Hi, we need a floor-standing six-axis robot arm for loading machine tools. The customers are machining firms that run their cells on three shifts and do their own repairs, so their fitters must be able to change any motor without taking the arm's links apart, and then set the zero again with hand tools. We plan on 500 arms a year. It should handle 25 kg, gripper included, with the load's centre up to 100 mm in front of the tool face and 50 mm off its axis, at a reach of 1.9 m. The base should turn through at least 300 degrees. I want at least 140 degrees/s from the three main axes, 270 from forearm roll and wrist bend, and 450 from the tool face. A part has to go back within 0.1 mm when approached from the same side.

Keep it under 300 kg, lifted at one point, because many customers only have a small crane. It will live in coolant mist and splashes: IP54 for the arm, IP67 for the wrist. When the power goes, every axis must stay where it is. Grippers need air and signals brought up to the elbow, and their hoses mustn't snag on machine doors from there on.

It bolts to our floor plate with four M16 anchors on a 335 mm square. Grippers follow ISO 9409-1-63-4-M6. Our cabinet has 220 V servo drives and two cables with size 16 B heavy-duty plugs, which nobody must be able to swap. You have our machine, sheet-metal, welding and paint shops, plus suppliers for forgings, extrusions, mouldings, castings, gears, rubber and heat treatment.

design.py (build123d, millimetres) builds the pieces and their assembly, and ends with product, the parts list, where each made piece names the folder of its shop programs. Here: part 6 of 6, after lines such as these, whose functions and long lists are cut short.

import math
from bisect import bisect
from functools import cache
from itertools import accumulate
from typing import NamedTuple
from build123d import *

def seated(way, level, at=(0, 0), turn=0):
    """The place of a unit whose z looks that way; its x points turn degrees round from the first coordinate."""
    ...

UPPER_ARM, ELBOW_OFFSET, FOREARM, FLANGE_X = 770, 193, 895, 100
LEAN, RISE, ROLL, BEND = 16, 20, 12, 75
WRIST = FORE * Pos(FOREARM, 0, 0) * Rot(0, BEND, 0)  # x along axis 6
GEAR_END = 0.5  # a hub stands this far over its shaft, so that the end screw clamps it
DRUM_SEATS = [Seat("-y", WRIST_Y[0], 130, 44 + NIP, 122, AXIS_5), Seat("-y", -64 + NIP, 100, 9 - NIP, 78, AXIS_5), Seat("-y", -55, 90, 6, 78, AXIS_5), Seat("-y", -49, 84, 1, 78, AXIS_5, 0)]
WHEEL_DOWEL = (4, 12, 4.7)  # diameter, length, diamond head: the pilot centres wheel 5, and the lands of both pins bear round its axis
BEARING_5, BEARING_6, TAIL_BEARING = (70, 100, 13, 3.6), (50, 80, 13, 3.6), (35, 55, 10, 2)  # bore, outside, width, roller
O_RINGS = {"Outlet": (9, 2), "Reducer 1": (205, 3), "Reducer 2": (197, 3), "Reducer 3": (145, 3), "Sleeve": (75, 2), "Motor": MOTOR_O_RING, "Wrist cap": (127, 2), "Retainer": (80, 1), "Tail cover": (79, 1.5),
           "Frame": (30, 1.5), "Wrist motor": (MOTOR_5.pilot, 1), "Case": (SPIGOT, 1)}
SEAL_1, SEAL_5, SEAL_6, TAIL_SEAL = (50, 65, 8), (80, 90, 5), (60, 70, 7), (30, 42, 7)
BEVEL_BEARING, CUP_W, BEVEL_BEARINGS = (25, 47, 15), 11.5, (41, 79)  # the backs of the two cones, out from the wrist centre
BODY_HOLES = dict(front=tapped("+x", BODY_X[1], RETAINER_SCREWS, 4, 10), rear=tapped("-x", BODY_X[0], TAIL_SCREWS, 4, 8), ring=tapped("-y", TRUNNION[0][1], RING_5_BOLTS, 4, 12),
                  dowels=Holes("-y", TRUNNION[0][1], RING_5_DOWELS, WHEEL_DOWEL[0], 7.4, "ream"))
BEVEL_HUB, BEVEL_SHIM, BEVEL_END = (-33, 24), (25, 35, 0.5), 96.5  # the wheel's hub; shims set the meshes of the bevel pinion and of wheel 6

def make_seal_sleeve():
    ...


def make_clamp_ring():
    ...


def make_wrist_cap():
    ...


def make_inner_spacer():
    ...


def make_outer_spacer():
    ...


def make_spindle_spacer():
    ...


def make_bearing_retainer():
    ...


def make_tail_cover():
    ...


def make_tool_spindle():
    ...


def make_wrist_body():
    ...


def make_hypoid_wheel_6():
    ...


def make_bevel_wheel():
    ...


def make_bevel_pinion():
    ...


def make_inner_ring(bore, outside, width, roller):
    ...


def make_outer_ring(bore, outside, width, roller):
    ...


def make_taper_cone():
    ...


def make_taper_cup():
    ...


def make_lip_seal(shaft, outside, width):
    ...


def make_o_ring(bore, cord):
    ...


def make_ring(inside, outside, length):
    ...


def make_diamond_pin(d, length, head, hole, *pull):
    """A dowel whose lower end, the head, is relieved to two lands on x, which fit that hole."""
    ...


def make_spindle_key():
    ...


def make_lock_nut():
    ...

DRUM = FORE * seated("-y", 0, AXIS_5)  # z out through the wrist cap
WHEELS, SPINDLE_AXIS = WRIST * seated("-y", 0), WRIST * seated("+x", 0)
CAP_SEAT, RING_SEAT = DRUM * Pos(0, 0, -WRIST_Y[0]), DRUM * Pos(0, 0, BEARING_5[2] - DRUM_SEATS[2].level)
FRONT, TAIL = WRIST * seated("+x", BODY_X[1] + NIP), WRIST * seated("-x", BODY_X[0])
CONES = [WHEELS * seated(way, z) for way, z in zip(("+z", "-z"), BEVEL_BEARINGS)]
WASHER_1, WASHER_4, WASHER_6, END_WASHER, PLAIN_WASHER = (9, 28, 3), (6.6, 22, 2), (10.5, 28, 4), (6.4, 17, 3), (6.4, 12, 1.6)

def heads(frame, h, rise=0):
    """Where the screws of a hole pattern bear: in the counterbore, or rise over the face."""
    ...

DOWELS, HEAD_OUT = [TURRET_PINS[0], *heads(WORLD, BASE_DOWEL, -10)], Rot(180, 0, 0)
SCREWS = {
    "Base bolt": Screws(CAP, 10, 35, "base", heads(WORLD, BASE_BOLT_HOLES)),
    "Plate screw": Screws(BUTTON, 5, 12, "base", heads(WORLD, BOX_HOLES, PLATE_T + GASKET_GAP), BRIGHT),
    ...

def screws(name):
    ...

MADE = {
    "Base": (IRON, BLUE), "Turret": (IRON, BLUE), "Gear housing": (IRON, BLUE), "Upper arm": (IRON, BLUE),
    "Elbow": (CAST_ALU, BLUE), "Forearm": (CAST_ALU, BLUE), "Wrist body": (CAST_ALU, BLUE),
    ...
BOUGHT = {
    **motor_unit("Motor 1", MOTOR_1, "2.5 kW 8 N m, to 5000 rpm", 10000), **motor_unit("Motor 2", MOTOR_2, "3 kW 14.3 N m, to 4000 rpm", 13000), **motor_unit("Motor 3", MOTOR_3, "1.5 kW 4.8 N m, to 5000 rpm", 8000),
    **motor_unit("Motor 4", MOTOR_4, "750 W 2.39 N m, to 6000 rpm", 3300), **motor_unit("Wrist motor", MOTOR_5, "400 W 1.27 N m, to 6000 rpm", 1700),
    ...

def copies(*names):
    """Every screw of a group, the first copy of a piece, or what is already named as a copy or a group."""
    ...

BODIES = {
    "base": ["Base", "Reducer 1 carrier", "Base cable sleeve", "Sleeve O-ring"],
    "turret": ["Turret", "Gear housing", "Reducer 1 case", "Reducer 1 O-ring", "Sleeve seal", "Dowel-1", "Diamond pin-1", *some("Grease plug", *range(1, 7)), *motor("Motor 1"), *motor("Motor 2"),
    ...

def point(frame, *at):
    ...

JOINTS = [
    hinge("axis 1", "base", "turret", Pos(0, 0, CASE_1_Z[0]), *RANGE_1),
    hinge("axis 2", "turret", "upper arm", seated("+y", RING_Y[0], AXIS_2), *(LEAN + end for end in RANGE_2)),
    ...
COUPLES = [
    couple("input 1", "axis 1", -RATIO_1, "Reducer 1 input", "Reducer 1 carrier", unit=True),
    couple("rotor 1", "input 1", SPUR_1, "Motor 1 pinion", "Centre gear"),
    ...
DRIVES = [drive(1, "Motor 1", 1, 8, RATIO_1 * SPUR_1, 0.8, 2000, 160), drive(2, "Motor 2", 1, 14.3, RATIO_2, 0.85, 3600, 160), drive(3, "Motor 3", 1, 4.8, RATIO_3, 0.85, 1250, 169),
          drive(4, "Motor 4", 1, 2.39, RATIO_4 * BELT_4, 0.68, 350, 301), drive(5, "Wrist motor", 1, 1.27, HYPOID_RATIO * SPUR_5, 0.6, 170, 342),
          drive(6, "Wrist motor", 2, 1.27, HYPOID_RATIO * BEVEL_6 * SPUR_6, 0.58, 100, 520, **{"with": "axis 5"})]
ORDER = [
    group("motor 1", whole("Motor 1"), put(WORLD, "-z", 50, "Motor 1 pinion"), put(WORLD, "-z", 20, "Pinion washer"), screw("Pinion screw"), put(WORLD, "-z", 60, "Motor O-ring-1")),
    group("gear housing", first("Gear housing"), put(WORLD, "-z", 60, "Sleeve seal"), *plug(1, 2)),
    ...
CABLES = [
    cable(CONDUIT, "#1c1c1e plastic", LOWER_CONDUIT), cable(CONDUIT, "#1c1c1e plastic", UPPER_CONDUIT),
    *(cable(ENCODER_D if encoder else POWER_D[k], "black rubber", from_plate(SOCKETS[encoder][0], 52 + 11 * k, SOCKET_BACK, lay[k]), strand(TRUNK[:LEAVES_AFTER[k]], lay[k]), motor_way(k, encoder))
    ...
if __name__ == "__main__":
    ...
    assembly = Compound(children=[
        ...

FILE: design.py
        *[place * HEAD_OUT * make_diamond_pin(*WHEEL_DOWEL, WHEEL_DOWEL[0]) for place in heads(WRIST, BODY_HOLES["dowels"], WHEEL_DOWEL[2])],  # Wheel dowel
        WHEELS * make_hypoid_wheel_6(),  # Hypoid wheel 6-1
        WHEELS * Pos(0, 0, BEVEL_END + GEAR_END) * make_ring(*WASHER_6),  # Wheel 6 washer-1
        WHEELS * make_seal_sleeve(),  # Seal sleeve-1
        RING_SEAT * make_clamp_ring(),  # Clamp ring-1
        RING_SEAT * Pos(0, 0, -BEARING_5[2]) * make_outer_ring(*BEARING_5),  # Wrist bearing outer ring-1
        RING_SEAT * Pos(0, 0, -BEARING_5[2]) * make_inner_ring(*BEARING_5),  # Wrist bearing inner ring-1
        DRUM * Pos(0, 0, -DRUM_SEATS[3].level) * make_lip_seal(*SEAL_5),  # Wrist seal-1
        CAP_SEAT * make_wrist_cap(),  # Wrist cap-1
        CAP_SEAT * Pos(0, 0, -2.3) * make_o_ring(*O_RINGS["Wrist cap"]),  # Wrist cap O-ring-1
        WRIST * make_wrist_body(),  # Wrist body-1
        WRIST * seated("+y", 0) * make_bevel_pinion(),  # Bevel pinion-1
        *[place * make_taper_cup() for place in CONES],  # Bevel bearing outer ring
        *[place * make_taper_cone() for place in CONES],  # Bevel bearing inner ring
        *[place * Pos(0, 0, -BEVEL_SHIM[2]) * make_ring(*BEVEL_SHIM) for place in CONES],  # Bevel shim
        CONES[0] * Pos(0, 0, BEVEL_BEARING[2]) * make_inner_spacer(),  # Inner spacer-1
        CONES[0] * Pos(0, 0, BEVEL_BEARING[2]) * make_outer_spacer(),  # Outer spacer-1
        SPINDLE_AXIS * make_tool_spindle(),  # Tool flange-1
        SPINDLE_AXIS * make_spindle_key(),  # Spindle key-1
        SPINDLE_AXIS * make_spindle_spacer(),  # Spindle spacer-1
        SPINDLE_AXIS * make_bevel_wheel(),  # Bevel wheel-1
        WRIST * seated("-x", BEVEL_HUB[0]) * make_outer_ring(*TAIL_BEARING),  # Tail bearing outer ring-1
        WRIST * seated("-x", BEVEL_HUB[0]) * make_inner_ring(*TAIL_BEARING),  # Tail bearing inner ring-1
        WRIST * seated("-x", BEVEL_HUB[0] - TAIL_BEARING[2]) * make_lock_nut(),  # Lock nut-1
        FRONT * Pos(0, 0, -BEARING_6[2]) * make_outer_ring(*BEARING_6),  # Flange bearing outer ring-1
        FRONT * Pos(0, 0, -BEARING_6[2]) * make_inner_ring(*BEARING_6),  # Flange bearing inner ring-1
        FRONT * make_bearing_retainer(),  # Bearing retainer-1
        FRONT * Pos(0, 0, -0.5) * make_o_ring(*O_RINGS["Retainer"]),  # Retainer O-ring-1
        FRONT * seated("-z", 3 + SEAL_6[2]) * make_lip_seal(*SEAL_6),  # Flange seal-1
        TAIL * make_tail_cover(),  # Tail cover-1
        TAIL * Pos(0, 0, -3) * make_o_ring(*O_RINGS["Tail cover"]),  # Tail cover O-ring-1
        TAIL * seated("-z", 3.5 + TAIL_SEAL[2]) * make_lip_seal(*TAIL_SEAL),  # Tail seal-1
        *screws("Base bolt"),  # Base bolt
        *screws("Plate screw"),  # Plate screw
        *screws("Socket screw"),  # Socket screw
        *screws("Lid screw"),  # Lid screw
        *screws("Base user screw"),  # Base user screw
        *screws("Earth bar screw"),  # Earth bar screw
        *screws("Standoff screw"),  # Standoff screw
        *screws("Board screw"),  # Board screw
        *screws("Box clamp screw"),  # Box clamp screw
        *screws("Base earth screw"),  # Base earth screw
        *screws("Post clamp screw"),  # Post clamp screw
        *screws("Post screw"),  # Post screw
        *screws("Centre gear screw"),  # Centre gear screw
        *screws("Pinion screw"),  # Pinion screw
        *screws("Motor 1 screw"),  # Motor 1 screw
        *screws("Turret bolt"),  # Turret bolt
        *screws("Dome screw"),  # Dome screw
        *screws("Exit plate screw"),  # Exit plate screw
        *screws("Exit saddle screw"),  # Exit saddle screw
        *screws("Reducer 2 screw"),  # Reducer 2 screw
        *screws("Motor 2 screw"),  # Motor 2 screw
        *screws("Input gear 2 screw"),  # Input gear 2 screw
        *screws("Can screw"),  # Can screw
        *screws("Shoulder bolt"),  # Shoulder bolt
        *screws("Elbow bolt"),  # Elbow bolt
        *screws("Hub lid screw"),  # Hub lid screw
        *screws("Arm bracket screw"),  # Arm bracket screw
        *screws("Hub saddle screw"),  # Hub saddle screw
        *screws("Arm earth screw"),  # Arm earth screw
        *screws("Reducer 3 screw"),  # Reducer 3 screw
        *screws("Motor 3 screw"),  # Motor 3 screw
        *screws("Input gear 3 screw"),  # Input gear 3 screw
        *screws("Reducer 4 screw"),  # Reducer 4 screw
        *screws("Wave pulley screw"),  # Wave pulley screw
        *screws("Motor 4 screw"),  # Motor 4 screw
        *screws("Motor pulley screw"),  # Motor pulley screw
        *screws("Motor plate screw"),  # Motor plate screw
        *screws("Rear cover screw"),  # Rear cover screw
        *screws("Elbow user screw"),  # Elbow user screw
        *screws("Elbow bracket screw"),  # Elbow bracket screw
        *screws("Elbow saddle screw"),  # Elbow saddle screw
        *screws("Elbow clamp screw"),  # Elbow clamp screw
        *screws("Forearm bolt"),  # Forearm bolt
        *screws("Frame screw"),  # Frame screw
        *screws("Gear case screw"),  # Gear case screw
        *screws("Case clamp screw"),  # Case clamp screw
        *screws("Wrist motor screw"),  # Wrist motor screw
        *screws("Motor gear 5 screw"),  # Motor gear 5 screw
        *screws("Motor gear 6 screw"),  # Motor gear 6 screw
        *screws("Shaft gear 5 screw"),  # Shaft gear 5 screw
        *screws("Shaft gear 6 screw"),  # Shaft gear 6 screw
        *screws("Clamp ring screw"),  # Clamp ring screw
        *screws("Wrist cap screw"),  # Wrist cap screw
        *screws("Side cover screw"),  # Side cover screw
        *screws("Wheel 5 screw"),  # Wheel 5 screw
        *screws("Wheel 6 screw"),  # Wheel 6 screw
        *screws("Retainer screw"),  # Retainer screw
        *screws("Tail cover screw"),  # Tail cover screw
    ])
    product = {
        "name": "Six-axis handling robot, 25 kg, 1.9 m",
        "yearly": 500,
        "pieces": {
            **{name: {"folder": name.lower().replace(" ", "_"), "material": material, "finish": finish} for name, (material, finish) in MADE.items()},
            **BOUGHT,
            **{name: {"bought": f"{s.standard} M{s.m}x{s.length}", "finish": s.finish} for name, s in SCREWS.items()}},
        "bodies": {body: copies(*names, *(name for name, s in SCREWS.items() if s.body == body)) for body, names in BODIES.items()},
        # Round dowels are m6 in H7, and captive; diamond pins are p6. The screws in turning shafts, those of the wrist's wheels and the lock nut are set in thread locker,
        # and the plugs in sealant: only their threads are listed
        "joins": [[*copies(a, b), how] for a, b, how in (
            ("Sleeve seal", "Gear housing", "press"), ("Wrist seal", "Forearm", "press"), ("Flange seal", "Bearing retainer", "press"), ("Tail seal", "Tail cover", "press"),
            *((f"Diamond pin-{n + 1}", into, "press") for n, into in enumerate(("Turret", "Upper arm", "Upper arm", "Forearm"))),
            ("Dowel-1", "Turret", "press"), ("Dowel-2", "Base", "press"), ("Frame dowel", "Forearm", "press"), ("Frame diamond pin", "Gear frame", "press"),
            *((f"{name}-{n}", into, "press") for name, into in (("Wheel dowel", "Wrist body"), ("Pinion needle bearing", "Gear frame"), ("Pinion tail bearing", "Gear frame"),
                                                              ("Gear bearing outer ring", "Gear frame")) for n in (1, 2)),
            *((f"Band clamp-{n}", "Shoulder bracket", "clamp") for n in (1, 2)), ("Earth stud", "Connector plate", "press"),
            ("Guide bush", "Rear cover", "snap"), ("Grommet", "Elbow", "snap"), ("Hose grommet", "Side cover", "snap"),
            ("Forearm cable sleeve", "Sleeve collar", "glue"), ("Seal sleeve", "Wrist body", "glue"), ("Turret seal", "Turret", "glue"))],
        "joints": JOINTS,
        "couples": COUPLES,
        "drives": DRIVES,
        "tools": [{"on": "Tool flange-1", "at": point(WRIST, FLANGE_X, 0, 0), "payload_kg": 25}],
        # Supply: the cabinet, which is left out, holds a 3 x 380 to 220 V transformer, six servo drivers, the 24 V supply and the two-channel stop circuit,
        #   whose contactors cut the drivers' power and the brakes' 24 V. Each driver has its fuses and guards its motor against overload.
        #   Everything enters by the two heavy-duty sockets; the power socket has the pins, so that the cabinet's live lead ends in sleeves.
        # Rail 220 V, three phases from each driver, by the power socket (16 A a contact); each power cable also carries earth and its brake pair:
        #   driver 1 to motor 1, 12 A rated, 30 A peak, cable 3, 4 x 1.5 mm2, two contacts a phase
        #   driver 2 to motor 2, 14 A rated, 36 A peak, cable 4, 4 x 1.5 mm2, two contacts a phase
        #   driver 3 to motor 3, 7.5 A rated, 19 A peak, cable 5, 4 x 0.75 mm2, two contacts a phase
        #   driver 4 to motor 4, 4.8 A rated, 14 A peak, cable 6, 4 x 0.5 mm2
        #   drivers 5 and 6 to the wrist motors, 2.8 A rated, 8 A peak, cables 7 and 8, 4 x 0.5 mm2
        # Rail 24 V, 5 A: the six brakes, 0.9 A each on axes 1 to 3 and 0.4 A on axes 4 to 6, each from its driver's brake output.
        # Rail 5 V, 0.15 A from each driver's encoder input, with its serial pair and the winding's temperature, by the encoder socket: cables 9 to 14.
        # Rail 3.6 V, 0.3 mA: the lithium cell on the battery board, behind a fuse, a diode and a resistor, keeps the encoders' turn count, by cables 18 and 19.
        # Cables 15 and 16 are air tubes and 17 the user's signals, from the base to the elbow. Cables 1 and 2 are the conduits.
        # Earth, 2.5 mm2, a screw for each lug: cables 20 and 21 from the power socket's two earth contacts to the connector plate and to the base, cable 22 from the base
        #   to the upper arm. Turret, elbow and forearm are earthed through the motors that are bolted to them.
        # The leads past the turret are thin-walled ETFE cores in braided sleeves: they lie 21.5 across in the conduits' 23 mm bore, and don't have to slide in it.
        "cables": CABLES,
        "order": ORDER,
        "show": [
            {"move": {"axis 1": -70, "axis 2": 50, "axis 3": 10, "axis 4": ROLL, "axis 5": -25}, "seconds": 1.3},
            {"move": {"axis 2": 75, "axis 3": 5, "axis 5": -45}, "seconds": 0.7},
            {"move": {"axis 2": 30, "axis 3": -5, "axis 5": 10}, "seconds": 0.7},
            {"move": {"axis 1": 105, "axis 3": -25, "axis 4": 100, "axis 5": -30, "axis 6": 200}, "seconds": 1.5},
            {"move": {"axis 2": 65, "axis 3": -5, "axis 4": ROLL, "axis 5": -25, "axis 6": -170}, "seconds": 1},
            {"move": {f"axis {n}": 0 for n in range(1, 7)}, "seconds": 1.3}],
        "stands": False,
        "mounted": ["Base-1"],
        "spec": {"grams": 250000, "mates": [["Tool flange-1", "PCD 63"], ["Base-1", "holes 335"]]}}
